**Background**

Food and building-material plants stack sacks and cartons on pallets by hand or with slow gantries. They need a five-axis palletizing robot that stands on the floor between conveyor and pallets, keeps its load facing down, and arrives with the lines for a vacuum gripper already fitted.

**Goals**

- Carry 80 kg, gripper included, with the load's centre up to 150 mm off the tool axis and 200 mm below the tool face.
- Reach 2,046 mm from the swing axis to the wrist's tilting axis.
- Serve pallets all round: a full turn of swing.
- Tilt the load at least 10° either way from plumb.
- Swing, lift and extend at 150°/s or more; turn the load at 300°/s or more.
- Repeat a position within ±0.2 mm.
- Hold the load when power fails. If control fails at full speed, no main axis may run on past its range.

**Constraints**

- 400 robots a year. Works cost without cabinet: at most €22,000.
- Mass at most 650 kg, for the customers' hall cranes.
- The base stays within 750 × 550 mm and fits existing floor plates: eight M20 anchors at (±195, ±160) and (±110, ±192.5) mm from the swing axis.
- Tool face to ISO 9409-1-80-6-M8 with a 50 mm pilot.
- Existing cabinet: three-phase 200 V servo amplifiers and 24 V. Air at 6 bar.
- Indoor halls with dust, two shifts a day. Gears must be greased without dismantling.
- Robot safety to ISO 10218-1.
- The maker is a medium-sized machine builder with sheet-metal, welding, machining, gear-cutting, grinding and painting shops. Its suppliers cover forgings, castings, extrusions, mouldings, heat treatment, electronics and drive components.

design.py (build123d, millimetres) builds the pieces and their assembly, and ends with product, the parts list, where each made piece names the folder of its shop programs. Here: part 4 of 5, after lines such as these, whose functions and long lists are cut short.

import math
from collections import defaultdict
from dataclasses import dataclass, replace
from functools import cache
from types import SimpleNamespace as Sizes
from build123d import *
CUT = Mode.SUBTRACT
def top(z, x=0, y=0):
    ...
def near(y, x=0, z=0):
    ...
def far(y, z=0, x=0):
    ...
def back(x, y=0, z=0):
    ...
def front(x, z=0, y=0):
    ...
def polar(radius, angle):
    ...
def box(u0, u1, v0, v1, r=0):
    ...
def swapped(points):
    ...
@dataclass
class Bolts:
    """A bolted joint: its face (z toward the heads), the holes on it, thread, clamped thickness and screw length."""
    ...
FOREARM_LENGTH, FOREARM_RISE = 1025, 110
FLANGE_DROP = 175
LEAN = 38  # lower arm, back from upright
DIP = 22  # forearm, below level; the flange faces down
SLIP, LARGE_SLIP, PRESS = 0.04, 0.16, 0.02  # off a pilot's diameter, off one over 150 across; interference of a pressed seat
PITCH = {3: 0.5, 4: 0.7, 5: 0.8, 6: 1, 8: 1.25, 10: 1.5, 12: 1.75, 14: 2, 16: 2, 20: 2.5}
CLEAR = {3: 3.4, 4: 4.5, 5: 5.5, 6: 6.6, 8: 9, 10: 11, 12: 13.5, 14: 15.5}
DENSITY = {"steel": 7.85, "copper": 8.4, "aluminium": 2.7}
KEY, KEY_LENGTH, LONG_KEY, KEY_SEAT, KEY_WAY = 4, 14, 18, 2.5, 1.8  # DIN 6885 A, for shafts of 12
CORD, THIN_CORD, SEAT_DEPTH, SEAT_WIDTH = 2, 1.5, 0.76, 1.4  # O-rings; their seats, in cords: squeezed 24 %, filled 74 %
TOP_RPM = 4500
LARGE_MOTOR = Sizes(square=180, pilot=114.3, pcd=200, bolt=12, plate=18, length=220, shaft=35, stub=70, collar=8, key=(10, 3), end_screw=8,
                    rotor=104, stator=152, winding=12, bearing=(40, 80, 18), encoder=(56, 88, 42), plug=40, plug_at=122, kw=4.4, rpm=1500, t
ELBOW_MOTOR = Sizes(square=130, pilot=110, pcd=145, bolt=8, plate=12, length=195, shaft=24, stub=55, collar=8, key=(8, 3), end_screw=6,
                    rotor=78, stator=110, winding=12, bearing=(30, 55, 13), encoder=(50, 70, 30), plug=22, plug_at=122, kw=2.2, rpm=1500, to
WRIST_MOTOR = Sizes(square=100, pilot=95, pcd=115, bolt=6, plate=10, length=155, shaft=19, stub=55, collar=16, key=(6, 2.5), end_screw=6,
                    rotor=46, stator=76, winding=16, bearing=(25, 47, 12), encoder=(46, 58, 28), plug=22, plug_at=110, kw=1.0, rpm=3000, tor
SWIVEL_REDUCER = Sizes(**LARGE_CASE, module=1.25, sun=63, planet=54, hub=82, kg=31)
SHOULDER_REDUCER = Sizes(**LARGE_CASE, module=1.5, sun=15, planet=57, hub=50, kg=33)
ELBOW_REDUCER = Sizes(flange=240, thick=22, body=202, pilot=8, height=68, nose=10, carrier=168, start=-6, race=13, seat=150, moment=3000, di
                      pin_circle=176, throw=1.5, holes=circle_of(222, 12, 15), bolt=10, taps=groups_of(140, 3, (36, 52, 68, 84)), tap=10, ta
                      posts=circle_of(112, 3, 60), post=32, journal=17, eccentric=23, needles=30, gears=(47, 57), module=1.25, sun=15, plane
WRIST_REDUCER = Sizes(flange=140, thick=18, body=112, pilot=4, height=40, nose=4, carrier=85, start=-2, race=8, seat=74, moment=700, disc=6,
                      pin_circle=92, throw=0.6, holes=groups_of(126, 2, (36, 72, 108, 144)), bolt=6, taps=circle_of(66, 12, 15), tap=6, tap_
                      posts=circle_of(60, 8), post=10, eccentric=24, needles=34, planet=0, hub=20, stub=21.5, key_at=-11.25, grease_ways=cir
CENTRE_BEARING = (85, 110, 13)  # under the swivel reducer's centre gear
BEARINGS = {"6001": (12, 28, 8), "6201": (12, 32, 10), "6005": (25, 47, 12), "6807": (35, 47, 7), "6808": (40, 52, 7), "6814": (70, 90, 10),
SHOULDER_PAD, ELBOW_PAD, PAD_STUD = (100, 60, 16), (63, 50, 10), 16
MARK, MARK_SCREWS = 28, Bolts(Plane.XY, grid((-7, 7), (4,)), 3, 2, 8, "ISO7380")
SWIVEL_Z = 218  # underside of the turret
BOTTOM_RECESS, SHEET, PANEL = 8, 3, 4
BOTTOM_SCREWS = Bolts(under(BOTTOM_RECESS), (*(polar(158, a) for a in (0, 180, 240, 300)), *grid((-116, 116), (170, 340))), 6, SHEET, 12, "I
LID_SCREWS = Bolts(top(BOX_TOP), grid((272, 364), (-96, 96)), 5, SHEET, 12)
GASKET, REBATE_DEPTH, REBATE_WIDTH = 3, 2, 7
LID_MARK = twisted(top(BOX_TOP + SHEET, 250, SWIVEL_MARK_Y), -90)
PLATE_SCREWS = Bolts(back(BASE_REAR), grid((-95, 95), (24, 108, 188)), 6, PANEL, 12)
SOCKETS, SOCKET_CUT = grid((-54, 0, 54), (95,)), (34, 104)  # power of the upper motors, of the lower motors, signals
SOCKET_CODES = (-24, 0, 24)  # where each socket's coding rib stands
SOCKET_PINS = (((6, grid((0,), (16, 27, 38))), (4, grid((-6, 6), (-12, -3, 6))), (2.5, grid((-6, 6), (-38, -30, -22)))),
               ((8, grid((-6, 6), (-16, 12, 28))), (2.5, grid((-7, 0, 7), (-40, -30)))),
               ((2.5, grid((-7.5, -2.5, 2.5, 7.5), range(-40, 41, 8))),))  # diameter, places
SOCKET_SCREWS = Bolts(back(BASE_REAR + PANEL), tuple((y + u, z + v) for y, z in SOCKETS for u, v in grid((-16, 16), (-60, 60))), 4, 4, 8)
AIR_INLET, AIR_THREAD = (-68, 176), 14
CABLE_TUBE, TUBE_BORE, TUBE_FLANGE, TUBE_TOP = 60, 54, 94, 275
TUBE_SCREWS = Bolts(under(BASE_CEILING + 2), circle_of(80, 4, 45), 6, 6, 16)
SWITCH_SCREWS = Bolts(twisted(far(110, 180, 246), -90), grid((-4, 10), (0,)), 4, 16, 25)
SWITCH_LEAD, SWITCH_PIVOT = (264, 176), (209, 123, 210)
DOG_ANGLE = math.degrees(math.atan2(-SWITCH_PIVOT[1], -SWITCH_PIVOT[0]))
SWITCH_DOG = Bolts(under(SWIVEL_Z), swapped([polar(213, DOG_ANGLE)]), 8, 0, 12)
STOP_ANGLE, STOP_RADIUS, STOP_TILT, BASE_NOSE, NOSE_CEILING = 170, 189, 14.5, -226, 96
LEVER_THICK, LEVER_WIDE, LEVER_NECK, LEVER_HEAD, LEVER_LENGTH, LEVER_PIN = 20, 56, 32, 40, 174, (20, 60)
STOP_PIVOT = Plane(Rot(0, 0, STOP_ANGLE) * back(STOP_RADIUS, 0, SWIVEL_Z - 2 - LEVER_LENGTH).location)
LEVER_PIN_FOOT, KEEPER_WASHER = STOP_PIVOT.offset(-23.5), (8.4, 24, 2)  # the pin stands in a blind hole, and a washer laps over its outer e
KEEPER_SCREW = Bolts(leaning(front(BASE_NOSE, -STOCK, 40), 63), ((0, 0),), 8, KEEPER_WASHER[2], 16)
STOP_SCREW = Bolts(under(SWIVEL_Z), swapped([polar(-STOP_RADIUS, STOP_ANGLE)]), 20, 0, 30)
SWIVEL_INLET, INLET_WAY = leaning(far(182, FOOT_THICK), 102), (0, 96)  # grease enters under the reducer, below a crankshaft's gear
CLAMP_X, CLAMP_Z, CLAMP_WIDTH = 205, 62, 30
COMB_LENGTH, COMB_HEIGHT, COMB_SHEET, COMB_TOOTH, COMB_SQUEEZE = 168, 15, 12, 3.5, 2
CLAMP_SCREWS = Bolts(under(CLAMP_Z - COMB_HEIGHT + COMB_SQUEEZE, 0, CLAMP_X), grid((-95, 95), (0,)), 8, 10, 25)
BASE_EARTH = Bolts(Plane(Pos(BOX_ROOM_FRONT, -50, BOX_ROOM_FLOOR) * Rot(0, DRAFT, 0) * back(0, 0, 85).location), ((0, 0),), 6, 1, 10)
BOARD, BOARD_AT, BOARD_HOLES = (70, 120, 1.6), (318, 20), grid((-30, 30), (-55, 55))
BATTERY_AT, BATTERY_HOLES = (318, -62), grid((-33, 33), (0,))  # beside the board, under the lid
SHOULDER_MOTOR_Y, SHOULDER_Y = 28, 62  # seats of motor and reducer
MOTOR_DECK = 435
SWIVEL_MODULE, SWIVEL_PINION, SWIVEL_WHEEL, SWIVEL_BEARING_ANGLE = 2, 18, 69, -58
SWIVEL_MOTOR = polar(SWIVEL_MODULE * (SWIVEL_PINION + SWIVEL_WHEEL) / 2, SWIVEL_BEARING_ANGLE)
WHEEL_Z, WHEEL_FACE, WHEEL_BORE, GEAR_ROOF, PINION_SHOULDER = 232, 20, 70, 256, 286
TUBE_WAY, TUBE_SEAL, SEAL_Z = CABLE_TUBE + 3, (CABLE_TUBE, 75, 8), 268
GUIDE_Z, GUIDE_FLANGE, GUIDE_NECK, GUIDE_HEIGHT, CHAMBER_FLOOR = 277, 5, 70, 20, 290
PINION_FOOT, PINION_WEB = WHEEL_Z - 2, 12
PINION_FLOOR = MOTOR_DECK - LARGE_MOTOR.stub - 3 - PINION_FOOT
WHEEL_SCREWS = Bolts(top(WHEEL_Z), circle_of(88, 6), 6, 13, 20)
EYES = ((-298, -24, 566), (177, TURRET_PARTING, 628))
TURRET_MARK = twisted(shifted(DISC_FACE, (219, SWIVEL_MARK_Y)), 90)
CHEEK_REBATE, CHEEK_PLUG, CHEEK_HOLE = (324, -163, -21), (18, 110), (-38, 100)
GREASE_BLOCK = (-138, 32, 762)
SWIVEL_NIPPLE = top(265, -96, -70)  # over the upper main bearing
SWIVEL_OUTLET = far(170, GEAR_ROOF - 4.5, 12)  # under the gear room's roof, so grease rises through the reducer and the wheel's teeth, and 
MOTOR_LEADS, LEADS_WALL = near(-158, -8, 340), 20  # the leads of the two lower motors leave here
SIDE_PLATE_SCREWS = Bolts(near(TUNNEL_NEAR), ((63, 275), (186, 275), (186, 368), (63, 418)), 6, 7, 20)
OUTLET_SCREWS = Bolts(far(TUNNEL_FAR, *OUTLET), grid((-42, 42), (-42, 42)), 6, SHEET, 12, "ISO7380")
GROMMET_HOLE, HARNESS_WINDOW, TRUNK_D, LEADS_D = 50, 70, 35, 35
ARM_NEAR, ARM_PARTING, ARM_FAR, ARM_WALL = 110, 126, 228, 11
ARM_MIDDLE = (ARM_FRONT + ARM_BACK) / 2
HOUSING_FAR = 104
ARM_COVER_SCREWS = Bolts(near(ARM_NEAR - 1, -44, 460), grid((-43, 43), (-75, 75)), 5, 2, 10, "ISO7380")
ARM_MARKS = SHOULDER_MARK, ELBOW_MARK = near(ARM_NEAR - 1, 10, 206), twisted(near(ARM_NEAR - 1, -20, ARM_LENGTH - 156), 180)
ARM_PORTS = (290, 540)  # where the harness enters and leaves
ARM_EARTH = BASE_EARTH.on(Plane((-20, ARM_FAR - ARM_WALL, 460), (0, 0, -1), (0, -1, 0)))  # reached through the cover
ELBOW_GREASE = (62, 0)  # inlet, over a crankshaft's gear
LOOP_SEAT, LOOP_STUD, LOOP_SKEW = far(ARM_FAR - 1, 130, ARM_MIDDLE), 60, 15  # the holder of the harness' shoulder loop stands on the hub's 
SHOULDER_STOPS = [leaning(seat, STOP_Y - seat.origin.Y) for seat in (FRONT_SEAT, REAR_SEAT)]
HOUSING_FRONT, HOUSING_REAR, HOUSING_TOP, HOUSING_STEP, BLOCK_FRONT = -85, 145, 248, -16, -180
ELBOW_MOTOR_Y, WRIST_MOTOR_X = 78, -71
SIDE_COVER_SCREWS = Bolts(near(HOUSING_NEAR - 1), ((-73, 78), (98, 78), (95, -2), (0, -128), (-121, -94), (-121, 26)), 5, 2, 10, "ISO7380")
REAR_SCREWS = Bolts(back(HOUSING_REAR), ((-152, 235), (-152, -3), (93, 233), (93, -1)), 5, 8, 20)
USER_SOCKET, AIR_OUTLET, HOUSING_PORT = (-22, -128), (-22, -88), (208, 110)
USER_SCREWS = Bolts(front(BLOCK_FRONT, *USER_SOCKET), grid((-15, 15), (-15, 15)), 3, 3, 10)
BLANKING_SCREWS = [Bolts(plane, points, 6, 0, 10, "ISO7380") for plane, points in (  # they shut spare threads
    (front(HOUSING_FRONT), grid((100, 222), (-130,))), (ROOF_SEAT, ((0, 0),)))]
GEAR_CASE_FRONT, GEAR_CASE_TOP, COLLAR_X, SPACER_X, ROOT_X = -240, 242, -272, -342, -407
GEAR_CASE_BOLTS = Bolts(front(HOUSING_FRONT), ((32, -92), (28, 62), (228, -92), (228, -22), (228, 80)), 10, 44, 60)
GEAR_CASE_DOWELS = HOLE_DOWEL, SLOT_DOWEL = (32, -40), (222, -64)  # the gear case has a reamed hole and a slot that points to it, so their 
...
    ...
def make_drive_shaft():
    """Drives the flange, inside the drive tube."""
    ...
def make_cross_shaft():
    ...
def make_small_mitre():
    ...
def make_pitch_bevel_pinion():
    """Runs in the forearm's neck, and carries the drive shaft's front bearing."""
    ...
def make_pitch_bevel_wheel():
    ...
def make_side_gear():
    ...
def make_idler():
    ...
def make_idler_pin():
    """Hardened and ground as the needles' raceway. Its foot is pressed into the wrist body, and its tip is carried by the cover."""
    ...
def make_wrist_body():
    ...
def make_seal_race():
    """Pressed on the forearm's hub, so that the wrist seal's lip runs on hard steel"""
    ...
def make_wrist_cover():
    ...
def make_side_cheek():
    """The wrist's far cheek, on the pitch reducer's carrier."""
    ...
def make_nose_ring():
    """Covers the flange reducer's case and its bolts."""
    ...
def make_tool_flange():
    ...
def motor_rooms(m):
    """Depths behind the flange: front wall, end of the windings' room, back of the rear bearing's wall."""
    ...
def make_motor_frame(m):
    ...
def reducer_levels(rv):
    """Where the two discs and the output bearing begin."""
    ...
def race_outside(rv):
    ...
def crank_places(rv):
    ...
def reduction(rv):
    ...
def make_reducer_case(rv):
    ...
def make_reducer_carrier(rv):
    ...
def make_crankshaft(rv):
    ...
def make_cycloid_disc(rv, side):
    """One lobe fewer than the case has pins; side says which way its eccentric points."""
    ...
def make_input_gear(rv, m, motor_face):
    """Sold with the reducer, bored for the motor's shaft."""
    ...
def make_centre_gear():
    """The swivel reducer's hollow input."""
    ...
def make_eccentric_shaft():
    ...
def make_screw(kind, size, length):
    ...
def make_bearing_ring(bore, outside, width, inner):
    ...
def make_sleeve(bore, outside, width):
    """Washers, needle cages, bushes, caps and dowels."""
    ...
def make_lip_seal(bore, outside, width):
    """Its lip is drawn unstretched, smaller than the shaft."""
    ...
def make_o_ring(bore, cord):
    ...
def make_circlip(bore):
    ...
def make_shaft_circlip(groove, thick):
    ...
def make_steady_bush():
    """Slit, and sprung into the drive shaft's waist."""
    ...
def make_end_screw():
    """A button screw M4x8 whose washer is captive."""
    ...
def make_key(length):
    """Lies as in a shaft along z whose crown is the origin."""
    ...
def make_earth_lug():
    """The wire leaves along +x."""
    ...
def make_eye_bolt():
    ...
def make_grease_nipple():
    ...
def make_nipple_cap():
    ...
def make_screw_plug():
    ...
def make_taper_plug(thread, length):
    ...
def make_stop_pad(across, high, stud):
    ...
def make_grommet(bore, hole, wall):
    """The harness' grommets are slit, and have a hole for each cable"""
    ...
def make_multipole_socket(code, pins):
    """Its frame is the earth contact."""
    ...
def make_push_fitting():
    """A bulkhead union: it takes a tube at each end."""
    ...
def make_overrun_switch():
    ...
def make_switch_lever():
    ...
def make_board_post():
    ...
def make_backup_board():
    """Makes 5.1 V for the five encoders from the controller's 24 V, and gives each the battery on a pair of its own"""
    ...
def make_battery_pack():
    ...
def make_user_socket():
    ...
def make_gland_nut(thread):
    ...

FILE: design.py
def make_ejector():
    with BuildPart() as ejector:
        plate(box(-62, 62, -18, 18, 3), EJECTOR_SCREWS.grip, (CLEAR[4], EJECTOR_SCREWS.points))
        prism(Plane.XY, outline(box(-48, 48, -18, 18, 3)), 0, 50)
        prism(top(50), discs(20, (-24, 0), (24, 0)), 0, 16)  # silencers
    return ejector.part


def make_conduit_holder(foot):
    """The conduit runs along x; the foot, with its M8 insert, is at -z."""
    with BuildPart() as holder:
        spun([(0, -18), (33, -18, 3), (33, 18, 3), (0, 18)], back(0))
        prism(back(0), outline(box(-25, 25, -foot, 0, 3)), -14, 14)
        prism(back(0), outline(box(-46, 0, -28, 10, 3)), -14, 14)  # the catch of its hinged half
        prism(back(0), outline(box(-47, -40, -22, -8)), -9, 9, CUT)
        ring(0, CONDUIT_D, -20, 20, back(0), CUT)
        for side in (1, -1):
            ring(44, 54, side * 15, side * 20, back(0), CUT)
        ring(0, 8, -foot, 13 - foot, mode=CUT)
    return holder.part


def make_holder_stud(length):
    with BuildPart() as stud:
        turned(-10, [(8, length + 10)])
        prism(Plane.XY, hexagon(13), 0, length)
    return stud.part


def make_cable_tie(long, wide):
    """Closed round a bundle that runs along z, its tail cut off."""
    with BuildPart() as tie:
        with BuildSketch():
            RectangleRounded(long + 2.4, wide + 2.4, wide / 2 + 1)
            RectangleRounded(long, wide, wide / 2 - 0.2, mode=CUT)
        extrude(amount=1.8, both=True)
        prism(Plane.XY, outline(box(long / 2 + 0.2, long / 2 + 4.6, -3.2, 3.2, 1)), -3.1, 3.1)
    return tie.part


def conduit_line():
    """From the valve box, through the holder on the forearm, round the neck, into the end holder."""
    wall = Plane(BRACKET_SCREWS.plane.location * BRACKET_TOP)
    start, mouth = (wall.from_local_coords((x, 0, CONDUIT_Z)) for x in (0, -34))
    entry, end = (END_HOLDER.from_local_coords((x, 0, 0)) for x in (22, -18))
    ahead = Vector(-1, 0, 0)
    with BuildLine(mode=Mode.PRIVATE) as line:
        Line(start, mouth)
        Spline(mouth, CONDUIT_PATH[0], CONDUIT_PATH[1], tangents=(-wall.x_dir, ahead), tangent_scalars=(0.5, 0.5))
        Line(*CONDUIT_PATH[1:3])
        Spline(*CONDUIT_PATH[2:], entry, tangents=(ahead, -END_HOLDER.x_dir), tangent_scalars=(1, 1))
        Line(entry, end)
    return line.wire()


def make_conduit():
    line = conduit_line()
    count = 2 * round(line.length / 10)
    planes, across = [], Vector(0, 1, 0)
    for k in range(count + 1):
        way = line % (k / count)
        across = (across - way * across.dot(way)).normalized()
        planes.append(Plane(line @ (k / count), across, way))
    skin = [Wire.make_circle(CONDUIT_D / 2 - 0.05 - 1.2 * (k % 2), p) for k, p in enumerate(planes)]  # ribs at twice their pitch
    lining = [Wire.make_circle(CONDUIT_D / 2 - 2.1, p) for p in planes[::2]]
    walls = [face for wires in (skin, lining) for face in Shell.make_loft(wires, ruled=True).faces()]
    with BuildPart() as conduit:
        add(Solid(Shell([*walls, *(Face(skin[k], [lining[k]]) for k in (0, -1))])), clean=False)
    return conduit.part


# ================================================================ placing
def meshing(teeth, other_teeth, other_turn, toward):
    """How far a gear is turned to mesh with another, seen from which it lies at the angle toward."""
    return toward + 180 + (180 + (toward - other_turn) * other_teeth) / teeth


def spin(angle):
    return Rot(0, 0, angle)


def along(z):
    return Pos(0, 0, z)


FLIP = Rot(180, 0, 0)
SWIVEL_AT, SHOULDER_AT, ELBOW_AT = SWIVEL_SEAT.location, SHOULDER_SEAT.location, UPPER * ELBOW_CASE_BOLTS.plane.location
PITCH_AT, FLANGE_AT = FORE * PITCH_CASE_BOLTS.plane.location, WRIST * NOSE_BOLTS.plane.location
CHEEK_AT = WRIST * far(PITCH_Y).location
SHAFT_AT = FORE * back(0).location
SIDE_AT = [WRIST * near(0, 0, -k * SIDE_CENTRES).location for k in range(3)]
SWIVEL_TURN = meshing(SWIVEL_PINION, SWIVEL_WHEEL, 0, SWIVEL_BEARING_ANGLE)
SWIVEL_PINION_AT = Pos(*SWIVEL_MOTOR, PINION_FOOT) * spin(SWIVEL_TURN)
CROSS_TURN = 180 / SMALL_MITRE - 90  # a gap of the lower cross shaft's mitre gear points down
IDLER_TURN = meshing(SIDE_TEETH, SIDE_TEETH, CROSS_TURN, -90)
CROSS_AT = [SIDE_AT[0] * spin(CROSS_TURN), SIDE_AT[2] * spin(CROSS_TURN)]
INNER_TURN = 180 + 180 / SMALL_MITRE + DIP - CROSS_TURN
PITCH_INPUT_TURN = DIP * reduction(WRIST_REDUCER)
TUBE_TURN = 180 / LARGE_MITRE + 90 - PITCH_INPUT_TURN
INNER_AT, TUBE_AT = SHAFT_AT * spin(INNER_TURN), SHAFT_AT * spin(TUBE_TURN)
PITCH_INPUT_AT = PITCH_AT * spin(PITCH_INPUT_TURN)
WRIST_ROTORS = [UPPER * seat.location * spin(meshing(pinion, wheel, 90 - turn, angle))
                for seat, pinion, wheel, turn, angle in zip(WRIST_MOTORS, SPUR_PINIONS, SPUR_WHEELS, (TUBE_TURN, INNER_TURN), MOTOR_ANGLES)]
STRAP_AT = UPPER * END_HOLDER.location * along(STRAP_STANDOFF)

HOLDER_AT = FORE * Pos(FOREARM_BOSSES[1], 0, HOLDER_Z)
WALL_AT = VALVE_BOX * BOX_WALL.location
TEE_AT = UPPER * TEE.location
CARRIER_TURNS = {"swivel": 0, "shoulder": LEAN, "elbow": LEAN + DIP, "pitch": DIP, "flange": 0}
SHOULDER_INPUT_AT = SHOULDER_AT * spin(LEAN * reduction(SHOULDER_REDUCER))
ELBOW_INPUT_AT = ELBOW_AT * spin((LEAN + DIP) * reduction(ELBOW_REDUCER))
SHOULDER_MOTOR_FACE, ELBOW_MOTOR_FACE = SHOULDER_MOTOR_Y - SHOULDER_Y, ELBOW_MOTOR_Y - HOUSING_FAR

# Each axis: its reducer and where that sits, the bodies of case and carrier, which way the carrier turns in the case as the joint advances,
# the motor with the places of frame and rotor, the turn of its plug, and the gear stage ahead of the reducer.
AXES = {
    "swivel": Sizes(rv=SWIVEL_REDUCER, at=SWIVEL_AT, case="turret", carrier="base", sense=1, input="swivel input", motor=LARGE_MOTOR, host="turret",
                    frame=Pos(*SWIVEL_MOTOR, MOTOR_DECK) * spin(-90) * FLIP, rotor=Pos(*SWIVEL_MOTOR, MOTOR_DECK) * spin(SWIVEL_TURN) * FLIP, plug=132,
                    stage=SWIVEL_WHEEL / SWIVEL_PINION, speed=170),
    "shoulder": Sizes(rv=SHOULDER_REDUCER, at=SHOULDER_AT, case="turret", carrier="lower arm", sense=-1, input="shoulder rotor", motor=LARGE_MOTOR, host="turret",
                      frame=SHOULDER_AT * along(SHOULDER_MOTOR_FACE) * spin(180), rotor=SHOULDER_INPUT_AT * along(SHOULDER_MOTOR_FACE), plug=-35, stage=1, speed=170),
    "elbow": Sizes(rv=ELBOW_REDUCER, at=ELBOW_AT, case="upper arm", carrier="lower arm", sense=-1, input="elbow rotor", motor=ELBOW_MOTOR, host="upper arm",
                   frame=ELBOW_AT * along(ELBOW_MOTOR_FACE) * spin(180), rotor=ELBOW_INPUT_AT * along(ELBOW_MOTOR_FACE), plug=0, stage=1, speed=170),
    "pitch": Sizes(rv=WRIST_REDUCER, at=PITCH_AT, case="upper arm", carrier="wrist", sense=1, input="pitch input", motor=WRIST_MOTOR, host="upper arm",
                   frame=UPPER * WRIST_MOTORS[0].location, rotor=WRIST_ROTORS[0], plug=0, stage=PITCH_WHEEL / PITCH_PINION, speed=250),
    "flange": Sizes(rv=WRIST_REDUCER, at=FLANGE_AT, case="wrist", carrier="tool flange", sense=1, input="flange input", motor=WRIST_MOTOR, host="upper arm",
                    frame=UPPER * WRIST_MOTORS[1].location * spin(180), rotor=WRIST_ROTORS[1], plug=0, stage=FLANGE_WHEEL / FLANGE_PINION, speed=350),
}
LOWER, MAIN, HAND = ("swivel", "shoulder"), ("swivel", "shoulder", "elbow"), ("pitch", "flange")
EFFICIENCY = 0.85


def plug_place(axis):
    a = AXES[axis]
    return a.frame * Plane((a.motor.square / 2, 0, -a.motor.plug_at), (0, 0, -1), (1, 0, 0)).location * spin(a.plug)


def unit_places(axis, part):
    """(body, place) of each copy of one part of an axis' motor or reducer."""
    a, turn = AXES[axis], CARRIER_TURNS[axis]
    rv, levels, carrier = a.rv, reducer_levels(a.rv), a.at * spin(turn)
    throws = [Pos(*polar(side * rv.throw, -rv.pins * turn), level) for side, level in zip((1, -1), levels)]
    races = [along(z) for z in motor_rooms(a.motor)[::2]]
    return {
        "case": [(a.case, a.at)],
        "carrier": [(a.carrier, carrier)],
        "outer race": [(a.case, a.at * along(z)) for z in (rv.start, levels[2])],
        "inner race": [(a.carrier, a.at * along(z)) for z in (rv.start, levels[2])],
        "seal": [(a.case, a.at * along(rv.height - rv.nose - 8))],
        "crank": [(f"{axis} crank {k}", carrier * Pos(*p) * spin(-rv.pins * turn)) for k, p in enumerate(crank_places(rv), 1)],
        "disc 1": [(f"{axis} disc 1", carrier * throws[0])],
        "disc 2": [(f"{axis} disc 2", carrier * throws[1] * spin(0 if rv.planet else 180))],
        "needles": [(f"{axis} disc {k}", carrier * throw * Pos(*p)) for k, throw in enumerate(throws, 1) for p in crank_places(rv)],
        "input": [(a.input, a.at * spin(turn * reduction(rv)))],
        "centre outer": [(a.carrier, a.at * along(rv.start + 1))],
        "centre inner": [(a.input, a.at * along(rv.start + 1))],
        "frame": [(a.host, a.frame)],
        "rotor": [(f"{axis} rotor", a.rotor)],
        "outer ring": [(a.host, a.frame * z) for z in races],
        "inner ring": [(f"{axis} rotor", a.frame * z) for z in races],
        "shaft seal": [(a.host, a.frame * FLIP)],
        "plug": [(a.host, plug_place(axis))],
    }[part]


PIECES, COPIES, BODIES, SETS = {}, defaultdict(list), defaultdict(list), defaultdict(list)


def put(name, how, body, piece, *places, group=None):
    """Copies of a piece on a body; a group goes together in one step of the assembly."""
    PIECES[name] = how
    for _ in places:
        copy = f"{name}-{len(COPIES[name]) + 1}"
        for listed in (COPIES[name], BODIES[body], SETS[group]):
            listed.append(copy)
    return [place * piece for place in places]


def made(folder, material, finish, **more):
    return {"folder": folder, "material": material, "finish": finish, **more}


def bought(what, material="steel", finish="bright steel", grams=None, **more):
    return {"bought": what, "material": material, "finish": finish, **({"grams": round(grams, 1)} if grams else {}), **more}


def thread(male, d, start, end, at=(0, 0), pitch=None):
    return {"male": male, "d": d, "pitch": pitch or PITCH[d], "from": [*at, start], "to": [*at, end]}


def screws(name, body, bolts, *frames, finish="blackened steel", group=None):
    seats = [seat for frame in frames or [Location()] for seat in bolts.seats(frame)]
    return put(name, {"bought": f"{bolts.kind} M{bolts.size}x{bolts.length}", "finish": finish}, body, make_screw(bolts.kind, bolts.size, bolts.length), *seats, group=group)


def steel_grams(piece):
    return piece.volume * DENSITY["steel"] / 1000


def reducer_parts(name, axes, part, piece, finish="ground steel"):
    rv = AXES[axes[0]].rv
    what = f"{'two-stage cycloidal reducer' if rv.planet else 'cycloidal reducer 51:1'}, {rv.flange} flange, with preloaded angular-contact main bearings for {rv.moment} N m"
    how = bought(what, "bearing steel", finish, steel_grams(piece)) if part != "seal" else bought(what, "rubber NBR", "black rubber", piece.volume * 2e-3)
    if part == "carrier":
        how["threads"] = [thread(False, rv.tap, rv.height, rv.height - rv.tap_depth, p) for p in rv.taps]
    if part == "input" and not rv.planet:
        how["threads"] = [thread(False, 4, -rv.stub, 10 - rv.stub)]
    if part == "input" and rv is SWIVEL_REDUCER:
        how["threads"] = [thread(False, 6, SWIVEL_Z - WHEEL_Z, rv.start, p) for p in swapped(WHEEL_SCREWS.points)]
    apart = part == "input" and axes[0] in MAIN[1:]  # these input gears go on the motor's shaft
    return [copy for axis in axes for body, place in unit_places(axis, part) for copy in put(name, how, body, piece, place, group=None if apart else f"{axis} reducer")]


def motor_parts(name, axes, part, piece, share, material="steel", finish="bright steel"):
    m = AXES[axes[0]].motor
    what = f"AC servo motor {m.kw} kW 200 V, {m.torque} N m at {m.rpm} rpm, {m.peak} N m peak, {TOP_RPM} rpm at most, with 24 V brake and absolute encoder"
    how = bought(what, material, finish, min(1000 * m.kg * share, piece.volume * DENSITY.get(material, 2) / 1000))
    if name.endswith("rotor"):
        how["threads"] = [thread(False, m.end_screw, m.stub - 0.5, m.stub - 22)]
    return [copy for axis in axes for body, place in unit_places(axis, part) for copy in put(name, how, body, piece, place, group=f"{axis} motor")]


def race_of(rv, inner):
    return make_bearing_ring(rv.seat, race_outside(rv), rv.race, inner)


def seal_of(rv):
    return make_lip_seal(rv.carrier - SLIP, race_outside(rv), 7)


CROSS_BODIES = ("upper cross shaft", "lower cross shaft")
CROSS_HOSTS = ("upper arm", "wrist")
BEARING_PLACES = {  # housing's body, shaft's body, place
    "6909": [("turret", "swivel rotor", Pos(*SWIVEL_MOTOR, PINION_SHOULDER) * FLIP)],
    "6814": [("turret", "swivel input", along(GEAR_ROOF))],
    "6001": [(host, body, at * along(z)) for host, body, at in zip(CROSS_HOSTS, CROSS_BODIES, CROSS_AT) for z in (MITRE_BACK, MITRE_BACK + CROSS_SPAN - 8)]
    + [("upper arm", "drive shaft", SHAFT_AT * along(SHAFT_END) * FLIP)],
    "6201": [("drive tube", "drive shaft", SHAFT_AT * along(MITRE_BACK))],
    "6807": [("upper arm", "drive tube", SHAFT_AT * along(NECK_BEARING))],
    "6808": [("upper arm", "drive tube", SHAFT_AT * along(HEAD_BEARING))],
    "6005": [("upper arm", "drive tube", SHAFT_AT * along(FOREARM_LENGTH + TUBE_BEARING_X) * FLIP)],
    "6908": [("wrist", "upper arm", SIDE_AT[0] * along(-CHEEK_Y - 1) * FLIP)],
}


def rings(number, inner):
    piece = make_bearing_ring(*BEARINGS[number], inner)
    how = bought("ball bearing {}-2RS C3, {} x {} x {}".format(number, *BEARINGS[number]), "bearing steel", "ground steel", steel_grams(piece))
    name = f"Bearing {number} {'inner' if inner else 'outer'} ring"
    return [copy for k, seat in enumerate(BEARING_PLACES[number], 1) for copy in put(name, how, seat[inner], piece, seat[2], group=f"bearing {number}-{k}")]


MITRE_PLACES = [("drive shaft", INNER_AT), *zip(CROSS_BODIES, CROSS_AT), ("flange input", FLANGE_AT * along(-1 - MITRE_BACK))]
SHAFT_ENDS = ([(body, at * along(MITRE_FRONT) * FLIP) for body, at in MITRE_PLACES] + [(body, at * along(CROSS_END)) for body, at in zip(CROSS_BODIES, CROSS_AT)]
              + [("pitch input", PITCH_INPUT_AT * along(LARGE_FRONT - PITCH_Y) * FLIP)])
KEY_PLACES = ([(body, at * Pos(SHAFT / 2, 0, z)) for body, at in zip(CROSS_BODIES, CROSS_AT) for z in CROSS_KEYS]
              + [("drive shaft", INNER_AT * Pos(SHAFT / 2, 0, z)) for z in SHAFT_KEYS])
LONG_KEY_PLACES = [(body, at * Pos(SHAFT / 2, 0, WRIST_REDUCER.key_at)) for body, at in (("pitch input", PITCH_INPUT_AT), ("flange input", FLANGE_AT))]
SHIM_PLACES = [(body, at * along(MITRE_BACK)) for body, at in MITRE_PLACES] + [("pitch input", PITCH_INPUT_AT * along(-1))]
PINION_ENDS = [(f"{axis} rotor", at * along(WRIST_MOTOR.collar + PINION_LENGTH)) for axis, at in zip(HAND, WRIST_ROTORS)]
PORTS = [("turret", OUTLET_SCREWS.plane.location)] + [("lower arm", ARM * far(ARM_FAR + 1, z, ARM_MIDDLE).location) for z in ARM_PORTS]
BOARD_PLACE = Pos(*BOARD_AT, BOTTOM_RECESS + 10)
USER_AT = UPPER * USER_SCREWS.plane.location
GLAND_AT, CONDUIT_AT = VALVE_BOX * back(BOX_LENGTH, *GLAND).location, VALVE_BOX * front(0, CONDUIT_Z).location
AIR_INLET_AT, AIR_OUTLET_AT = SOCKET_SCREWS.plane.location * Pos(*AIR_INLET), UPPER * front(BLOCK_FRONT, *AIR_OUTLET).location
LID_ELBOW_AT = VALVE_BOX * Pos(*TOP_FITTINGS[0], BOX_HEIGHT + BOX_SHEET)
BOX_ENDS = VALVE_BOX * back(BOX_LENGTH).location, VALVE_BOX * spin(180) * back(0).location
CLINCH_PLACES = [wall * Pos(*p, -BOX_SHEET) * FLIP for wall, points in ((WALL_AT, WALL_NUTS), *((end, BOX_LID_HOLES) for end in BOX_ENDS)) for p in points]
EARTHS = [("base", BASE_EARTH.plane.location), ("lower arm", ARM * ARM_EARTH.plane.location)]
LEVER_AT = Pos(*SWITCH_PIVOT) * spin(DOG_ANGLE)
COVER_AT, BLOCK_AT = WRIST * WRIST_COVER_SCREWS.plane.location, UPPER * ROOT_BOLTS.plane.location * BLOCK_SCREWS.plane.location
TAIL_ELBOW_AT = VALVE_BOX * Pos(*TAIL_ELBOW, -BRACKET_SHEET) * Rot(0, 180, 0)
MARKS = [("base", LID_MARK.location), ("turret", TURRET_MARK.location), *(("lower arm", ARM * plane.location) for plane in ARM_MARKS), ("wrist", WRIST * WRIST_MARK.location)]
LOOP_AT = ARM * LOOP_SEAT.location * along(LOOP_STUD + HOLDER_FOOT) * spin(-LOOP_SKEW)
NIPPLES = [("turret", Pos(GREASE_BLOCK[0], 38, GREASE_BLOCK[2])), ("turret", SWIVEL_NIPPLE.location),
           ("lower arm", ARM * ELBOW_OUT_BOLTS.plane.location * Pos(*ELBOW_GREASE, ELBOW_OUT_BOLTS.grip)), ("base", SWIVEL_INLET.location)]
FLUSH_PLUGS = [("turret", SWIVEL_OUTLET.location), *(("upper arm", UPPER * port.location) for port in GEAR_GREASE), ("wrist", WRIST * WRIST_GREASE.location),
               ("upper arm", FORE * HEAD_GREASE.location), *(("wrist", COVER_AT * port.location) for port in COVER_GREASE),
               ("upper arm", UPPER * ELBOW_OUTLET.location), ("wrist", WRIST * CROSS_SCREW_WAY.location)]
COMB_PLACES = [back(CLAMP_X, 0, CLAMP_Z).location * side * along(z) for side in (Location(), FLIP) for z in (0, -COMB_SHEET)]
SCREW_PLUGS = [("lower arm", ARM * SHOULDER_OUT_BOLTS.plane.offset(SHOULDER_OUT_BOLTS.grip).location), ("wrist", CHEEK_AT * along(SIDE_CHEEK_DEPTH)),
               ("turret", SHOULDER_MOTOR_BOLTS.plane.location * Pos(*CHEEK_PLUG))]


def each(name, how, piece, places, shift=Location()):
    return [copy for body, place in places for copy in put(name, how, body, piece, place * shift)]


def o_rings(name, bore, cord, *seats):
    return each(name, {"bought": f"ORING {bore}x{cord}"}, make_o_ring(bore, cord), seats, along(-SEAT_DEPTH * cord / 2))


def base_socket(name, n, contacts):
    how = bought(f"rectangular multipole socket, keyed, code {'ABC'[n]}, {contacts}", "aluminium", "grey paint", 320)
    return put(name, how, "base", make_multipole_socket(SOCKET_CODES[n], SOCKET_PINS[n]), SOCKET_SCREWS.plane.location * Pos(*SOCKETS[n]))


def stop_pads(name, body, size, frame, seats):
    piece, what = make_stop_pad(*size), "polyurethane buffer {} x {}, 90 Shore A, on a steel plate with M{} stud".format(*size)
    return put(name, bought(what, "TPU", "black rubber", piece.volume * 2e-3, threads=[thread(True, size[2], 0, -PAD_STUD)]), body, piece, *(frame * seat.location for seat in seats))


def holder_stud(name, body, length, holder):
    piece = make_holder_stud(length)
    how = bought(f"hexagon spacer stud M8 x {length}", "steel", "zinc steel", steel_grams(piece), threads=[thread(True, 8, 0, -10), thread(True, 8, length, length + 10)])
    return put(name, how, body, piece, holder * along(-HOLDER_FOOT - length))


def end_screw(size, grip, length, kind="ISO4762", points=((0, 0),)):
    return Bolts(Plane.XY, points, size, grip, length, kind)


BLUE, PALE, BLACK = "#1c4f8f paint", "#d3d4d2 paint", "#141416 paint"
IRON, ALLOY, SHEET_STEEL, GEAR_STEEL, SHAFT_STEEL = "ductile iron", "aluminium A356", "steel DC01", "case-hardening steel 16MnCr5", "alloy steel 42CrMo4"
BAR_ALLOY, PLAIN_STEEL, MILD_STEEL, STAINLESS, ACETAL = "aluminium 6061-T6", "steel C45", "mild steel S235", "stainless steel 304", "acetal (POM)"
TOUGH_STEEL, RUBBER, FOAM = "structural steel S355", "rubber NBR", "foam"
LIMIT_SWITCH = "limit switch 24 V 2 A, two break contacts, rod lever, opens at 25 degrees either way and stays open until it is reset by hand"

if __name__ == "__main__":
    assembly = Compound(children=[
        *put("Base", made("base", IRON, BLUE), "base", make_base(), Location()),  # Base
        *put("Bottom plate", made("bottom_plate", SHEET_STEEL, BLUE), "base", make_bottom_plate(), BOTTOM_SCREWS.plane.location),  # Bottom plate
        *screws("Bottom plate screw", "base", BOTTOM_SCREWS),  # Bottom plate screw
        *put("Lid gasket", made("lid_gasket", FOAM, "black rubber"), "base", make_lid_gasket(), LID_SCREWS.plane.offset(-REBATE_DEPTH).location),  # Lid gasket
        *put("Box lid", made("box_lid", SHEET_STEEL, BLUE), "base", make_box_lid(), LID_SCREWS.plane.location),  # Box lid
        *screws("Lid screw", "base", LID_SCREWS, finish=BLUE),  # Lid screw
        *put("Socket gasket", made("socket_gasket", FOAM, "black rubber"), "base", make_socket_gasket(), PLATE_SCREWS.plane.offset(-REBATE_DEPTH).location),  # Socket gasket
        *put("Socket plate", made("socket_plate", SHEET_STEEL, BLUE), "base", make_socket_plate(), PLATE_SCREWS.plane.location),  # Socket plate
        *screws("Socket plate screw", "base", PLATE_SCREWS, finish="zinc steel"),  # Socket plate screw
        *base_socket("Upper power socket", 0, "500 V, 3 x 70 A, 6 x 40 A, 6 x 16 A and earth"),  # Upper power socket
        *base_socket("Lower power socket", 1, "500 V, 6 x 100 A, 6 x 16 A and earth"),  # Lower power socket
        *base_socket("Multipole socket", 2, "50 V, 44 x 10 A"),  # Multipole socket
        *screws("Socket screw", "base", SOCKET_SCREWS, finish="zinc steel"),  # Socket screw
        *each("Air fitting", bought("push-in bulkhead union M14x1, 8 mm tube", "brass", "nickel", 32, threads=[thread(True, AIR_THREAD, 0, -16, pitch=1)]), make_push_fitting(), [("base", AIR_INLET_AT), ("upper arm", AIR_OUTLET_AT)]),  # Air fitting
        *put("Air fitting nut", bought("lock nut M14x1", "brass", "nickel", 8, threads=[thread(False, AIR_THREAD, 0, -5, pitch=1)]), "base", make_gland_nut(AIR_THREAD), AIR_INLET_AT * along(-PANEL)),  # Air fitting nut
        *each("Earth lug", bought("crimp ring terminal M6, bare, 4-6 mm2", "copper", "tin", 1.9), make_earth_lug(), EARTHS),  # Earth lug
        *[copy for body, place in EARTHS for copy in screws("Earth screw", body, BASE_EARTH.on(Plane.XY), place, finish="zinc steel")],  # Earth screw
        *put("Overrun switch", bought(LIMIT_SWITCH, "zinc", "light grey paint", 90), "base", make_overrun_switch(), SWITCH_SCREWS.plane.location),  # Overrun switch
        *put("Switch lever", bought(LIMIT_SWITCH, "steel", "bright steel", 5), "switch lever", make_switch_lever(), LEVER_AT),  # Switch lever
        *screws("Switch dog", "turret", SWITCH_DOG),  # Switch dog
        *screws("Switch screw", "base", SWITCH_SCREWS),  # Switch screw
        *put("Stop lever", made("stop_lever", TOUGH_STEEL, "zinc steel"), "stop lever", make_stop_lever(), STOP_PIVOT.location * spin(STOP_TILT) * along(-LEVER_THICK / 2)),  # Stop lever
        *put("Stop lever pin", bought("hardened pull-out dowel pin {} m6 x {}".format(*LEVER_PIN), grams=140), "base", make_sleeve(0, LEVER_PIN[0] + PRESS, LEVER_PIN[1]), LEVER_PIN_FOOT.location),  # Stop lever pin
        *put("Keeper washer", bought("large washer {} x {} x {}".format(*KEEPER_WASHER), grams=6), "base", make_sleeve(*KEEPER_WASHER), KEEPER_SCREW.plane.location),  # Keeper washer
        *screws("Keeper screw", "base", KEEPER_SCREW),  # Keeper screw
        *screws("Stop screw", "turret", STOP_SCREW),  # Stop screw
        *put("Harness comb", made("harness_comb", RUBBER, "black rubber"), "base", make_harness_comb(), *COMB_PLACES),  # Harness comb
        *put("Clamp bar", made("clamp_bar", MILD_STEEL, "zinc steel"), "base", make_clamp_bar(), CLAMP_SCREWS.plane.location),  # Clamp bar
        *screws("Clamp screw", "base", CLAMP_SCREWS),  # Clamp screw
        *put("Board post", bought("hexagon standoff M3x10, male-female", "brass", "brass", 2, threads=[thread(True, 3, 0, -5), thread(False, 3, 10, 3)]), "base", make_board_post(), *(BOARD_PLACE * Pos(*p, -10) for p in BOARD_HOLES)),  # Board post
        *put("Backup board", made("backup_board", "FR4", "green plastic"), "base", make_backup_board(), BOARD_PLACE),  # Backup board
        *screws("Board screw", "base", end_screw(3, BOARD[2], 6, points=BOARD_HOLES), BOARD_PLACE),  # Board screw
        *put("Battery pack", bought("lithium battery pack 3.6 V in its holder, with lead and plug", "ABS", "black plastic", 60), "base", make_battery_pack(), Pos(*BATTERY_AT, BOTTOM_RECESS)),  # Battery pack
        *screws("Battery screw", "base", end_screw(3, 2, 6, points=BATTERY_HOLES), Pos(*BATTERY_AT, BOTTOM_RECESS)),  # Battery screw
        *put("Cable tube", made("cable_tube", PLAIN_STEEL, "bright steel"), "base", make_cable_tube(), TUBE_SCREWS.plane.location),  # Cable tube
        *screws("Cable tube screw", "base", TUBE_SCREWS),  # Cable tube screw
        *o_rings("Cable tube O-ring", CABLE_TUBE + 1, CORD, ("base", TUBE_SCREWS.plane.location)),  # Cable tube O-ring
        *o_rings("Large case O-ring", SWIVEL_REDUCER.body, CORD, ("turret", SWIVEL_AT), ("turret", SHOULDER_AT)),  # Large case O-ring
        *o_rings("Elbow case O-ring", ELBOW_REDUCER.body, CORD, ("upper arm", ELBOW_AT)),  # Elbow case O-ring
        *o_rings("Wrist case O-ring", WRIST_REDUCER.body, THIN_CORD, ("upper arm", PITCH_AT), ("wrist", FLANGE_AT)),  # Wrist case O-ring
        *o_rings("Large motor O-ring", math.ceil(LARGE_MOTOR.pilot), CORD, *(("turret", bolts.plane.location) for bolts in (SWIVEL_MOTOR_BOLTS, SHOULDER_MOTOR_BOLTS))),  # Large motor O-ring
        *o_rings("Elbow motor O-ring", ELBOW_MOTOR.pilot, CORD, ("upper arm", UPPER * ELBOW_MOTOR_BOLTS.plane.location)),  # Elbow motor O-ring
        *o_rings("Wrist motor O-ring", WRIST_MOTOR.pilot, THIN_CORD, *(("upper arm", UPPER * bolts.plane.location) for bolts in WRIST_MOTOR_BOLTS)),  # Wrist motor O-ring
        *screws("Swivel carrier bolt", "base", SWIVEL_OUT_BOLTS),  # Swivel carrier bolt
        *put("Turret", made("turret", IRON, BLUE), "turret", make_turret(), Location()),  # Turret
        *screws("Swivel case bolt", "turret", SWIVEL_CASE_BOLTS),  # Swivel case bolt
        *screws("Shoulder case bolt", "turret", SHOULDER_CASE_BOLTS),  # Shoulder case bolt
        *screws("Swivel motor bolt", "turret", SWIVEL_MOTOR_BOLTS, finish="zinc steel"),  # Swivel motor bolt
        *screws("Shoulder motor bolt", "turret", SHOULDER_MOTOR_BOLTS, finish="zinc steel"),  # Shoulder motor bolt
        *put("Tube seal", bought("rotary shaft seal {} x {} x {}, NBR".format(*TUBE_SEAL), "rubber NBR", "black rubber", 25), "turret", make_lip_seal(*TUBE_SEAL), along(SEAL_Z)),  # Tube seal
        *put("Harness guide", made("harness_guide", ACETAL, "white plastic"), "turret", make_harness_guide(), along(GUIDE_Z)),  # Harness guide
        *put("Swivel pinion", made("swivel_pinion", GEAR_STEEL, "bright steel"), "swivel rotor", make_swivel_pinion(), SWIVEL_PINION_AT),  # Swivel pinion
        *screws("Swivel pinion screw", "swivel rotor", end_screw(8, PINION_WEB, 30), SWIVEL_PINION_AT * along(PINION_FLOOR) * FLIP),  # Swivel pinion screw
        *put("Pinion circlip", bought("bore circlip DIN472 68 x 2.5", "spring steel", "blackened steel", 16, flexible=True), "turret", make_circlip(68), BEARING_PLACES["6909"][0][2] * along(BEARINGS["6909"][2])),  # Pinion circlip
        *put("Swivel wheel", made("swivel_wheel", GEAR_STEEL, "bright steel"), "swivel input", make_swivel_wheel(), WHEEL_SCREWS.plane.location),  # Swivel wheel
        *screws("Swivel wheel screw", "swivel input", WHEEL_SCREWS),  # Swivel wheel screw

        *put("Lead grommet", bought(f"split strain-relief grommet {LEADS_D} x 50 x 20", "rubber", "black rubber", 38), "turret", make_grommet(LEADS_D, GROMMET_HOLE, LEADS_WALL), MOTOR_LEADS.offset(-LEADS_WALL).location),  # Lead grommet
        *put("Side plate", made("side_plate", ALLOY, BLUE), "turret", make_side_plate(), SIDE_PLATE_SCREWS.plane.location),  # Side plate
        *screws("Side plate screw", "turret", SIDE_PLATE_SCREWS, finish=BLUE),  # Side plate screw
        *put("Lifting eye", bought("eye bolt DIN580 M20, 1200 kg", "steel", BLUE, 420, threads=[thread(True, 20, 0, -30)]), "turret", make_eye_bolt(), *(Pos(*p) for p in EYES)),  # Lifting eye
        *each("Grease nipple", bought("grease nipple M10x1", "steel", "zinc steel", 9, threads=[thread(True, 10, 0, -6, pitch=1)]), make_grease_nipple(), NIPPLES),  # Grease nipple
        *each("Nipple cap", bought("rubber dust cap for a grease nipple", "rubber NBR", "light grey plastic", 1.5), make_nipple_cap(), NIPPLES[:1]),  # Nipple cap
        *each("Flush plug", bought("taper screw plug DIN906 M10x1", "steel", "blackened steel", 3.9, threads=[thread(True, 10, 0, -8, pitch=1)]), make_taper_plug(10, 8), FLUSH_PLUGS, along(-1)),  # Flush plug
        *each("Grease plug", bought("screw plug M10x1", "steel", "zinc steel", 7, threads=[thread(True, 10, 0, -8, pitch=1)]), make_screw_plug(), SCREW_PLUGS),  # Grease plug
        *stop_pads("Stop pad", "turret", SHOULDER_PAD, Location(), SHOULDER_STOPS),  # Stop pad
        *stop_pads("Elbow pad", "upper arm", ELBOW_PAD, UPPER, ELBOW_STOPS),  # Elbow pad
        *each("Harness cover", made("harness_cover", SHEET_STEEL, BLUE), make_harness_cover(), PORTS),  # Harness cover
        *[copy for body, place in PORTS for copy in screws("Harness cover screw", body, OUTLET_SCREWS.on(Plane.XY), place, finish=BLUE)],  # Harness cover screw
        *each("Harness grommet", bought(f"split strain-relief grommet {TRUNK_D} x 50 x 3", "rubber", "black rubber", 18), make_grommet(TRUNK_D, GROMMET_HOLE, SHEET), PORTS),  # Harness grommet
        *put("Lower arm", made("lower_arm", IRON, BLUE), "lower arm", make_lower_arm(), ARM),  # Lower arm
        *screws("Shoulder carrier bolt", "lower arm", SHOULDER_OUT_BOLTS, ARM),  # Shoulder carrier bolt
        *screws("Elbow carrier bolt", "lower arm", ELBOW_OUT_BOLTS, ARM),  # Elbow carrier bolt
        *put("Arm cover", made("arm_cover", SHEET_STEEL, BLUE), "lower arm", make_arm_cover(), ARM * ARM_COVER_SCREWS.plane.location),  # Arm cover
        *screws("Arm cover screw", "lower arm", ARM_COVER_SCREWS, ARM, finish=BLUE),  # Arm cover screw
        *each("Zero mark", made("zero_mark", STAINLESS, "stainless steel"), make_zero_mark(), MARKS),  # Zero mark
        *[copy for body, place in MARKS for copy in screws("Zero mark screw", body, MARK_SCREWS, place)],  # Zero mark screw
        *holder_stud("Shoulder loop stud", "lower arm", LOOP_STUD, LOOP_AT),  # Shoulder loop stud
        *put("Elbow housing", made("elbow_housing", ALLOY, BLUE), "upper arm", make_elbow_housing(), UPPER),  # Elbow housing
        *screws("Elbow case bolt", "upper arm", ELBOW_CASE_BOLTS, UPPER),  # Elbow case bolt
        *screws("Elbow motor bolt", "upper arm", ELBOW_MOTOR_BOLTS, UPPER),  # Elbow motor bolt
        *[copy for bolts in WRIST_MOTOR_BOLTS for copy in screws("Wrist motor bolt", "upper arm", bolts, UPPER)],  # Wrist motor bolt
        *put("Housing grommet", bought(f"split strain-relief grommet {TRUNK_D} x {PORT_HOLE} x {PORT_WALL}", "rubber", "black rubber", 13), "upper arm", make_grommet(TRUNK_D, PORT_HOLE, PORT_WALL), UPPER * PORT_MOUTH.offset(-PORT_WALL).location),  # Housing grommet
        *put("Side cover", made("side_cover", SHEET_STEEL, BLUE), "upper arm", make_side_cover(), UPPER * SIDE_COVER_SCREWS.plane.location),  # Side cover
        *screws("Side cover screw", "upper arm", SIDE_COVER_SCREWS, UPPER, finish=BLUE),  # Side cover screw
        *put("Rear box", made("rear_box", ALLOY, BLUE), "upper arm", make_rear_box(), UPPER * REAR_SCREWS.plane.location),  # Rear box
        *screws("Rear box screw", "upper arm", REAR_SCREWS, UPPER, finish=BLUE),  # Rear box screw
        *[copy for bolts in BLANKING_SCREWS for copy in screws("Blanking screw", "upper arm", bolts, UPPER, finish=BLUE)],  # Blanking screw
        *put("User socket", bought("circular flange socket, 24 pins, keyed, 24 V 5 A", "aluminium", "#3c3b36 paint", 45, threads=[thread(True, 28, 3, 16, pitch=1.5)]), "upper arm", make_user_socket(), USER_AT),  # User socket
        *screws("User socket screw", "upper arm", USER_SCREWS, UPPER),  # User socket screw
        *put("Gear case", made("gear_case", ALLOY, BLUE), "upper arm", make_gear_case(), UPPER),  # Gear case
        *screws("Gear case bolt", "upper arm", GEAR_CASE_BOLTS, UPPER),  # Gear case bolt
        *put("Root collar", made("root_collar", BAR_ALLOY, BLUE), "upper arm", make_root_collar(), UPPER * COLLAR_BOLTS.plane.location),  # Root collar
        *screws("Collar bolt", "upper arm", COLLAR_BOLTS, UPPER, finish=BLUE),  # Collar bolt
        *put("Root spacer", made("root_spacer", BAR_ALLOY, BLUE), "upper arm", make_root_spacer(), UPPER * ROOT_BOLTS.plane.location),  # Root spacer
        *screws("Root bolt", "upper arm", ROOT_BOLTS, UPPER, finish=BLUE),  # Root bolt
        *put("Spacer block", made("spacer_block", MILD_STEEL, BLUE), "upper arm", make_spacer_block(), BLOCK_AT),  # Spacer block
        *screws("Spacer block screw", "upper arm", BLOCK_SCREWS.on(Plane.XY), BLOCK_AT, finish=BLUE),  # Spacer block screw
        *each("Dowel", {"bought": "ISO2338 8x20"}, make_sleeve(0, 8, 20), [*(("upper arm", UPPER * front(HOUSING_FRONT, *p).location) for p in GEAR_CASE_DOWELS), *(("upper arm", UPPER * front(x, FOREARM_RISE).location * Pos(*ROOT_DOWEL[0])) for x in (COLLAR_X, SPACER_X, ROOT_X))], along(-10)),  # Dowel
        *put("Forearm", made("forearm", ALLOY, BLUE), "upper arm", make_forearm(), FORE),  # Forearm
        *screws("Pitch case bolt", "upper arm", PITCH_CASE_BOLTS, FORE),  # Pitch case bolt
        *put("Sealing cap", bought(f"sealing cap {FRONT_CAP} x 7, NBR", "rubber NBR", "black rubber", 17), "upper arm", make_sleeve(0, FRONT_CAP, 7), SHAFT_AT * along(-43)),  # Sealing cap
        *[copy for bolts in NECK_SCREWS for copy in screws("Neck screw", "upper arm", bolts, FORE, finish=BLUE)],  # Neck screw
        *put("Pitch pinion", made("pitch_pinion", GEAR_STEEL, "bright steel"), "pitch rotor", make_pitch_pinion(), PINION_ENDS[0][1] * FLIP),  # Pitch pinion
        *put("Wrist pinion", made("wrist_pinion", GEAR_STEEL, "bright steel"), "flange rotor", make_wrist_pinion(), WRIST_ROTORS[1] * along(WRIST_MOTOR.collar)),  # Wrist pinion
        *each("Pinion washer", bought("large washer 6.6 x 28 x 3", grams=14), make_sleeve(6.6, 28, 3), PINION_ENDS),  # Pinion washer
        *[copy for body, place in PINION_ENDS for copy in screws("Pinion screw", body, end_screw(6, 3, 20), place)],  # Pinion screw
        *put("Pitch wheel", made("pitch_wheel", GEAR_STEEL, "bright steel"), "drive tube", make_pitch_wheel(), TUBE_AT * along(FOREARM_LENGTH + PITCH_WHEEL_X) * FLIP),  # Pitch wheel
        *put("Flange wheel", made("flange_wheel", GEAR_STEEL, "bright steel"), "drive shaft", make_flange_wheel(), INNER_AT * along(FOREARM_LENGTH + WHEELS_X) * FLIP),  # Flange wheel
        *put("Drive tube", made("drive_tube", SHAFT_STEEL, "bright steel"), "drive tube", make_drive_tube(), TUBE_AT),  # Drive tube
        *put("Wheel circlip", bought("shaft circlip DIN471 24 x 1.2", "spring steel", "blackened steel", 2.5, flexible=True), "drive tube", make_shaft_circlip(*WHEEL_CLIP), TUBE_AT * along(CLIP_Z)),  # Wheel circlip
        *put("Shaft circlip", bought("shaft circlip DIN471 12 x 1", "spring steel", "blackened steel", 0.5, flexible=True), "drive shaft", make_shaft_circlip(*SHAFT_CLIP), INNER_AT * along(SHAFT_CLIP_Z)),  # Shaft circlip
        *put("Drive tube seal", bought("rotary shaft seal {} x {} x {}, FKM".format(*DRIVE_SEAL), "rubber FKM", "black rubber", 8), "upper arm", make_lip_seal(*DRIVE_SEAL), SHAFT_AT * along(NECK_SEAL), SHAFT_AT * along(FOREARM_LENGTH + CASE_SEAL_X) * FLIP),  # Drive tube seal
        *put("Tube circlip", bought("bore circlip DIN472 47 x 1.75", "spring steel", "blackened steel", 6, flexible=True), "upper arm", make_circlip(47), SHAFT_AT * along(FOREARM_LENGTH + TUBE_BEARING_X)),  # Tube circlip
        *put("Steady bush", bought("slit guide ring 15 x 18 x 20, bronze-filled PTFE", "PTFE", "brown plastic", 4.5, flexible=True), "drive shaft", make_steady_bush(), INNER_AT * along(STEADY_BUSH)),  # Steady bush
        *put("Drive shaft", made("drive_shaft", SHAFT_STEEL, "bright steel"), "drive shaft", make_drive_shaft(), INNER_AT),  # Drive shaft
        *put("Pitch bevel pinion", made("pitch_bevel_pinion", GEAR_STEEL, "bright steel"), "drive tube", make_pitch_bevel_pinion(), TUBE_AT),  # Pitch bevel pinion
        *put("Pitch bevel wheel", made("pitch_bevel_wheel", GEAR_STEEL, "bright steel"), "pitch input", make_pitch_bevel_wheel(), PITCH_INPUT_AT * along(-PITCH_Y)),  # Pitch bevel wheel
        *each("Small mitre", made("small_mitre", GEAR_STEEL, "bright steel"), make_small_mitre(), MITRE_PLACES),  # Small mitre
        *each("Cross shaft", made("cross_shaft", SHAFT_STEEL, "bright steel"), make_cross_shaft(), zip(CROSS_BODIES, CROSS_AT)),  # Cross shaft
        *each("Cross circlip", bought("bore circlip DIN472 28 x 1.2", "spring steel", "blackened steel", 1.8, flexible=True), make_circlip(28), zip(CROSS_HOSTS, CROSS_AT), along(MITRE_BACK + CROSS_SPAN)),  # Cross circlip
        *each("Side spacer", bought(f"ground spacer ring {SHAFT} x {SHAFT_BAR} x {SIDE_SPACER}", grams=2), make_sleeve(SHAFT + 0.1, SHAFT_BAR, SIDE_SPACER), zip(CROSS_BODIES, CROSS_AT), along(MITRE_BACK + CROSS_SPAN)),  # Side spacer
        *each("Side gear", made("side_gear", GEAR_STEEL, "bright steel"), make_side_gear(), zip(CROSS_BODIES, CROSS_AT), along(CROSS_END - SIDE_FACE)),  # Side gear
        *put("Idler", made("idler", GEAR_STEEL, "bright steel"), "idler", make_idler(), SIDE_AT[1] * spin(IDLER_TURN) * along(CROSS_END - SIDE_FACE)),  # Idler
        *put("Idler bearing", bought("drawn-cup needle bearing 10 x 14 x 12", "bearing steel", "ground steel", 5), "idler", make_sleeve(IDLER_PIN + SLIP, IDLER_BORE + 2 * PRESS, SIDE_FACE), SIDE_AT[1] * along(CROSS_END - SIDE_FACE)),  # Idler bearing
        *put("Idler washer", bought(f"thrust washer 10 x 20 x {IDLER_WASHER}", "bronze", "bronze", 4), "wrist", make_sleeve(IDLER_PIN + 0.1, 20, IDLER_WASHER), SIDE_AT[1] * along(CROSS_END + 0.1)),  # Idler washer
        *put("Idler pin", made("idler_pin", GEAR_STEEL, "ground steel"), "wrist", make_idler_pin(), SIDE_AT[1] * along(-CHEEK_Y)),  # Idler pin
        *each("Key", bought(f"parallel key DIN6885 A 4 x 4 x {KEY_LENGTH}", "steel C45", "bright steel", 1.7), make_key(KEY_LENGTH), KEY_PLACES),  # Key
        *each("Long key", bought(f"parallel key DIN6885 A 4 x 4 x {LONG_KEY}", "steel C45", "bright steel", 2.2), make_key(LONG_KEY), LONG_KEY_PLACES),  # Long key
        *each("Shim ring", bought(f"shim ring DIN988 12 x 18 x {SHIM}", grams=0.6), make_sleeve(SHAFT + 0.1, 18, SHIM), SHIM_PLACES, along(-SHIM)),  # Shim ring
        *each("End screw", bought("button screw M4x8 with captive washer 16 x 1.5", "steel", "blackened steel", 3.4, threads=[thread(True, 4, 0, -6.5)]), make_end_screw(), SHAFT_ENDS),  # End screw
        *rings("6001", False),  # Bearing 6001 outer ring
        *rings("6001", True),  # Bearing 6001 inner ring
        *rings("6201", False),  # Bearing 6201 outer ring
        *rings("6201", True),  # Bearing 6201 inner ring
        *rings("6005", False),  # Bearing 6005 outer ring
        *rings("6005", True),  # Bearing 6005 inner ring
        *rings("6807", False),  # Bearing 6807 outer ring
        *rings("6807", True),  # Bearing 6807 inner ring
        *rings("6808", False),  # Bearing 6808 outer ring
        *rings("6808", True),  # Bearing 6808 inner ring
        *rings("6814", False),  # Bearing 6814 outer ring
        *rings("6814", True),  # Bearing 6814 inner ring
        *rings("6908", False),  # Bearing 6908 outer ring
        *rings("6908", True),  # Bearing 6908 inner ring
        *rings("6909", False),  # Bearing 6909 outer ring
        *rings("6909", True),  # Bearing 6909 inner ring
        *put("Wrist body", made("wrist_body", ALLOY, BLUE), "wrist", make_wrist_body(), WRIST),  # Wrist body
        *put("Seal race", made("seal_race", GEAR_STEEL, "ground steel"), "upper arm", make_seal_race(), BEARING_PLACES["6908"][0][2] * along(BEARINGS["6908"][2])),  # Seal race
        *put("Wrist seal", bought("rotary shaft seal {} x {} x {}, NBR".format(*WRIST_SEAL), "rubber NBR", "black rubber", 14), "wrist", make_lip_seal(*WRIST_SEAL), WRIST * far(WRIST_SEAL_Y).location),  # Wrist seal
        *put("Wrist cover", made("wrist_cover", ALLOY, BLUE), "wrist", make_wrist_cover(), COVER_AT),  # Wrist cover
        *screws("Wrist cover screw", "wrist", WRIST_COVER_SCREWS, WRIST, finish=BLUE),  # Wrist cover screw
        *put("Side cheek", made("side_cheek", ALLOY, BLUE), "wrist", make_side_cheek(), CHEEK_AT),  # Side cheek
        *put("Cheek dowel", {"bought": "ISO2338 {}x{}".format(*CHEEK_DOWEL)}, "wrist", make_sleeve(0, *CHEEK_DOWEL), *(CHEEK_AT * Pos(*p, -CHEEK_DOWEL[1] / 2) for p in CHEEK_DOWELS)),  # Cheek dowel
        *screws("Side cheek bolt", "wrist", SIDE_CHEEK_BOLTS, WRIST),  # Side cheek bolt
        *screws("Pitch carrier bolt", "wrist", PITCH_OUT_BOLTS, CHEEK_AT),  # Pitch carrier bolt
        *put("Nose ring", made("nose_ring", BAR_ALLOY, BLUE), "wrist", make_nose_ring(), FLANGE_AT),  # Nose ring
        *screws("Nose bolt", "wrist", NOSE_BOLTS, WRIST),  # Nose bolt
        *put("Tool flange", made("tool_flange", PLAIN_STEEL, "bright steel"), "tool flange", make_tool_flange(), FLANGE_AT),  # Tool flange
        *screws("Tool flange bolt", "tool flange", PITCH_OUT_BOLTS, FLANGE_AT),  # Tool flange bolt
        *put("Flange plug", bought("taper screw plug DIN906 M20x1.5", "steel", "blackened steel", 20, threads=[thread(True, FLANGE_PLUG[0], 0, -10, pitch=FLANGE_PLUG[1])]), "tool flange", make_taper_plug(FLANGE_PLUG[0], 10), FLANGE_AT * along(FLANGE_DROP + FLANGE_Z - 7)),  # Flange plug
        *reducer_parts("Large reducer case", LOWER, "case", make_reducer_case(SWIVEL_REDUCER), "blackened steel"),  # Large reducer case
        *reducer_parts("Large main bearing outer ring", LOWER, "outer race", race_of(SWIVEL_REDUCER, False)),  # Large main bearing outer ring
        *reducer_parts("Large main bearing inner ring", LOWER, "inner race", race_of(SWIVEL_REDUCER, True)),  # Large main bearing inner ring
        *reducer_parts("Large output seal", LOWER, "seal", seal_of(SWIVEL_REDUCER)),  # Large output seal
        *reducer_parts("Large needle cage", LOWER, "needles", make_sleeve(SWIVEL_REDUCER.eccentric, SWIVEL_REDUCER.needles, SWIVEL_REDUCER.disc)),  # Large needle cage
        *reducer_parts("Elbow reducer case", ["elbow"], "case", make_reducer_case(ELBOW_REDUCER), "blackened steel"),  # Elbow reducer case
        *reducer_parts("Elbow main bearing outer ring", ["elbow"], "outer race", race_of(ELBOW_REDUCER, False)),  # Elbow main bearing outer ring
        *reducer_parts("Elbow main bearing inner ring", ["elbow"], "inner race", race_of(ELBOW_REDUCER, True)),  # Elbow main bearing inner ring
        *reducer_parts("Elbow output seal", ["elbow"], "seal", seal_of(ELBOW_REDUCER)),  # Elbow output seal
        *reducer_parts("Elbow needle cage", ["elbow"], "needles", make_sleeve(ELBOW_REDUCER.eccentric, ELBOW_REDUCER.needles, ELBOW_REDUCER.disc)),  # Elbow needle cage
        *reducer_parts("Wrist reducer case", HAND, "case", make_reducer_case(WRIST_REDUCER), BLUE),  # Wrist reducer case
        *reducer_parts("Wrist main bearing outer ring", HAND, "outer race", race_of(WRIST_REDUCER, False)),  # Wrist main bearing outer ring
        *reducer_parts("Wrist main bearing inner ring", HAND, "inner race", race_of(WRIST_REDUCER, True)),  # Wrist main bearing inner ring
        *reducer_parts("Wrist output seal", HAND, "seal", seal_of(WRIST_REDUCER)),  # Wrist output seal
        *reducer_parts("Wrist needle cage", HAND, "needles", make_sleeve(WRIST_REDUCER.eccentric, WRIST_REDUCER.needles, WRIST_REDUCER.disc)),  # Wrist needle cage
        *reducer_parts("Swivel reducer carrier", ["swivel"], "carrier", make_reducer_carrier(SWIVEL_REDUCER)),  # Swivel reducer carrier
        *reducer_parts("Swivel crankshaft", ["swivel"], "crank", make_crankshaft(SWIVEL_REDUCER)),  # Swivel crankshaft
        *reducer_parts("Swivel first cycloid disc", ["swivel"], "disc 1", make_cycloid_disc(SWIVEL_REDUCER, 1)),  # Swivel first cycloid disc
        *reducer_parts("Swivel second cycloid disc", ["swivel"], "disc 2", make_cycloid_disc(SWIVEL_REDUCER, -1)),  # Swivel second cycloid disc
        *reducer_parts("Shoulder reducer carrier", ["shoulder"], "carrier", make_reducer_carrier(SHOULDER_REDUCER)),  # Shoulder reducer carrier
        *reducer_parts("Shoulder crankshaft", ["shoulder"], "crank", make_crankshaft(SHOULDER_REDUCER)),  # Shoulder crankshaft
        *reducer_parts("Shoulder first cycloid disc", ["shoulder"], "disc 1", make_cycloid_disc(SHOULDER_REDUCER, 1)),  # Shoulder first cycloid disc
        *reducer_parts("Shoulder second cycloid disc", ["shoulder"], "disc 2", make_cycloid_disc(SHOULDER_REDUCER, -1)),  # Shoulder second cycloid disc
        *reducer_parts("Elbow reducer carrier", ["elbow"], "carrier", make_reducer_carrier(ELBOW_REDUCER)),  # Elbow reducer carrier
        *reducer_parts("Elbow crankshaft", ["elbow"], "crank", make_crankshaft(ELBOW_REDUCER)),  # Elbow crankshaft
        *reducer_parts("Elbow first cycloid disc", ["elbow"], "disc 1", make_cycloid_disc(ELBOW_REDUCER, 1)),  # Elbow first cycloid disc
        *reducer_parts("Elbow second cycloid disc", ["elbow"], "disc 2", make_cycloid_disc(ELBOW_REDUCER, -1)),  # Elbow second cycloid disc
        *reducer_parts("Swivel centre gear", ["swivel"], "input", make_centre_gear()),  # Swivel centre gear
        *reducer_parts("Centre bearing outer ring", ["swivel"], "centre outer", make_bearing_ring(*CENTRE_BEARING, False)),  # Centre bearing outer ring
        *reducer_parts("Centre bearing inner ring", ["swivel"], "centre inner", make_bearing_ring(*CENTRE_BEARING, True)),  # Centre bearing inner ring
        *reducer_parts("Shoulder input gear", ["shoulder"], "input", make_input_gear(SHOULDER_REDUCER, LARGE_MOTOR, SHOULDER_MOTOR_FACE)),  # Shoulder input gear
        *screws("Shoulder input screw", "shoulder rotor", end_screw(8, SHOULDER_REDUCER.gears[1] + 1, 45), SHOULDER_INPUT_AT),  # Shoulder input screw
        *reducer_parts("Elbow input gear", ["elbow"], "input", make_input_gear(ELBOW_REDUCER, ELBOW_MOTOR, ELBOW_MOTOR_FACE)),  # Elbow input gear
        *screws("Elbow input screw", "elbow rotor", end_screw(6, ELBOW_REDUCER.gears[1] + 1, 45), ELBOW_INPUT_AT),  # Elbow input screw
        *reducer_parts("Wrist reducer carrier", HAND, "carrier", make_reducer_carrier(WRIST_REDUCER)),  # Wrist reducer carrier
        *[copy for part in ("disc 1", "disc 2") for copy in reducer_parts("Wrist cycloid disc", HAND, part, make_cycloid_disc(WRIST_REDUCER, 1))],  # Wrist cycloid disc
        *reducer_parts("Wrist eccentric shaft", HAND, "input", make_eccentric_shaft()),  # Wrist eccentric shaft
        *motor_parts("Large motor frame", LOWER, "frame", make_motor_frame(LARGE_MOTOR), 0.3, "aluminium", BLACK),  # Large motor frame
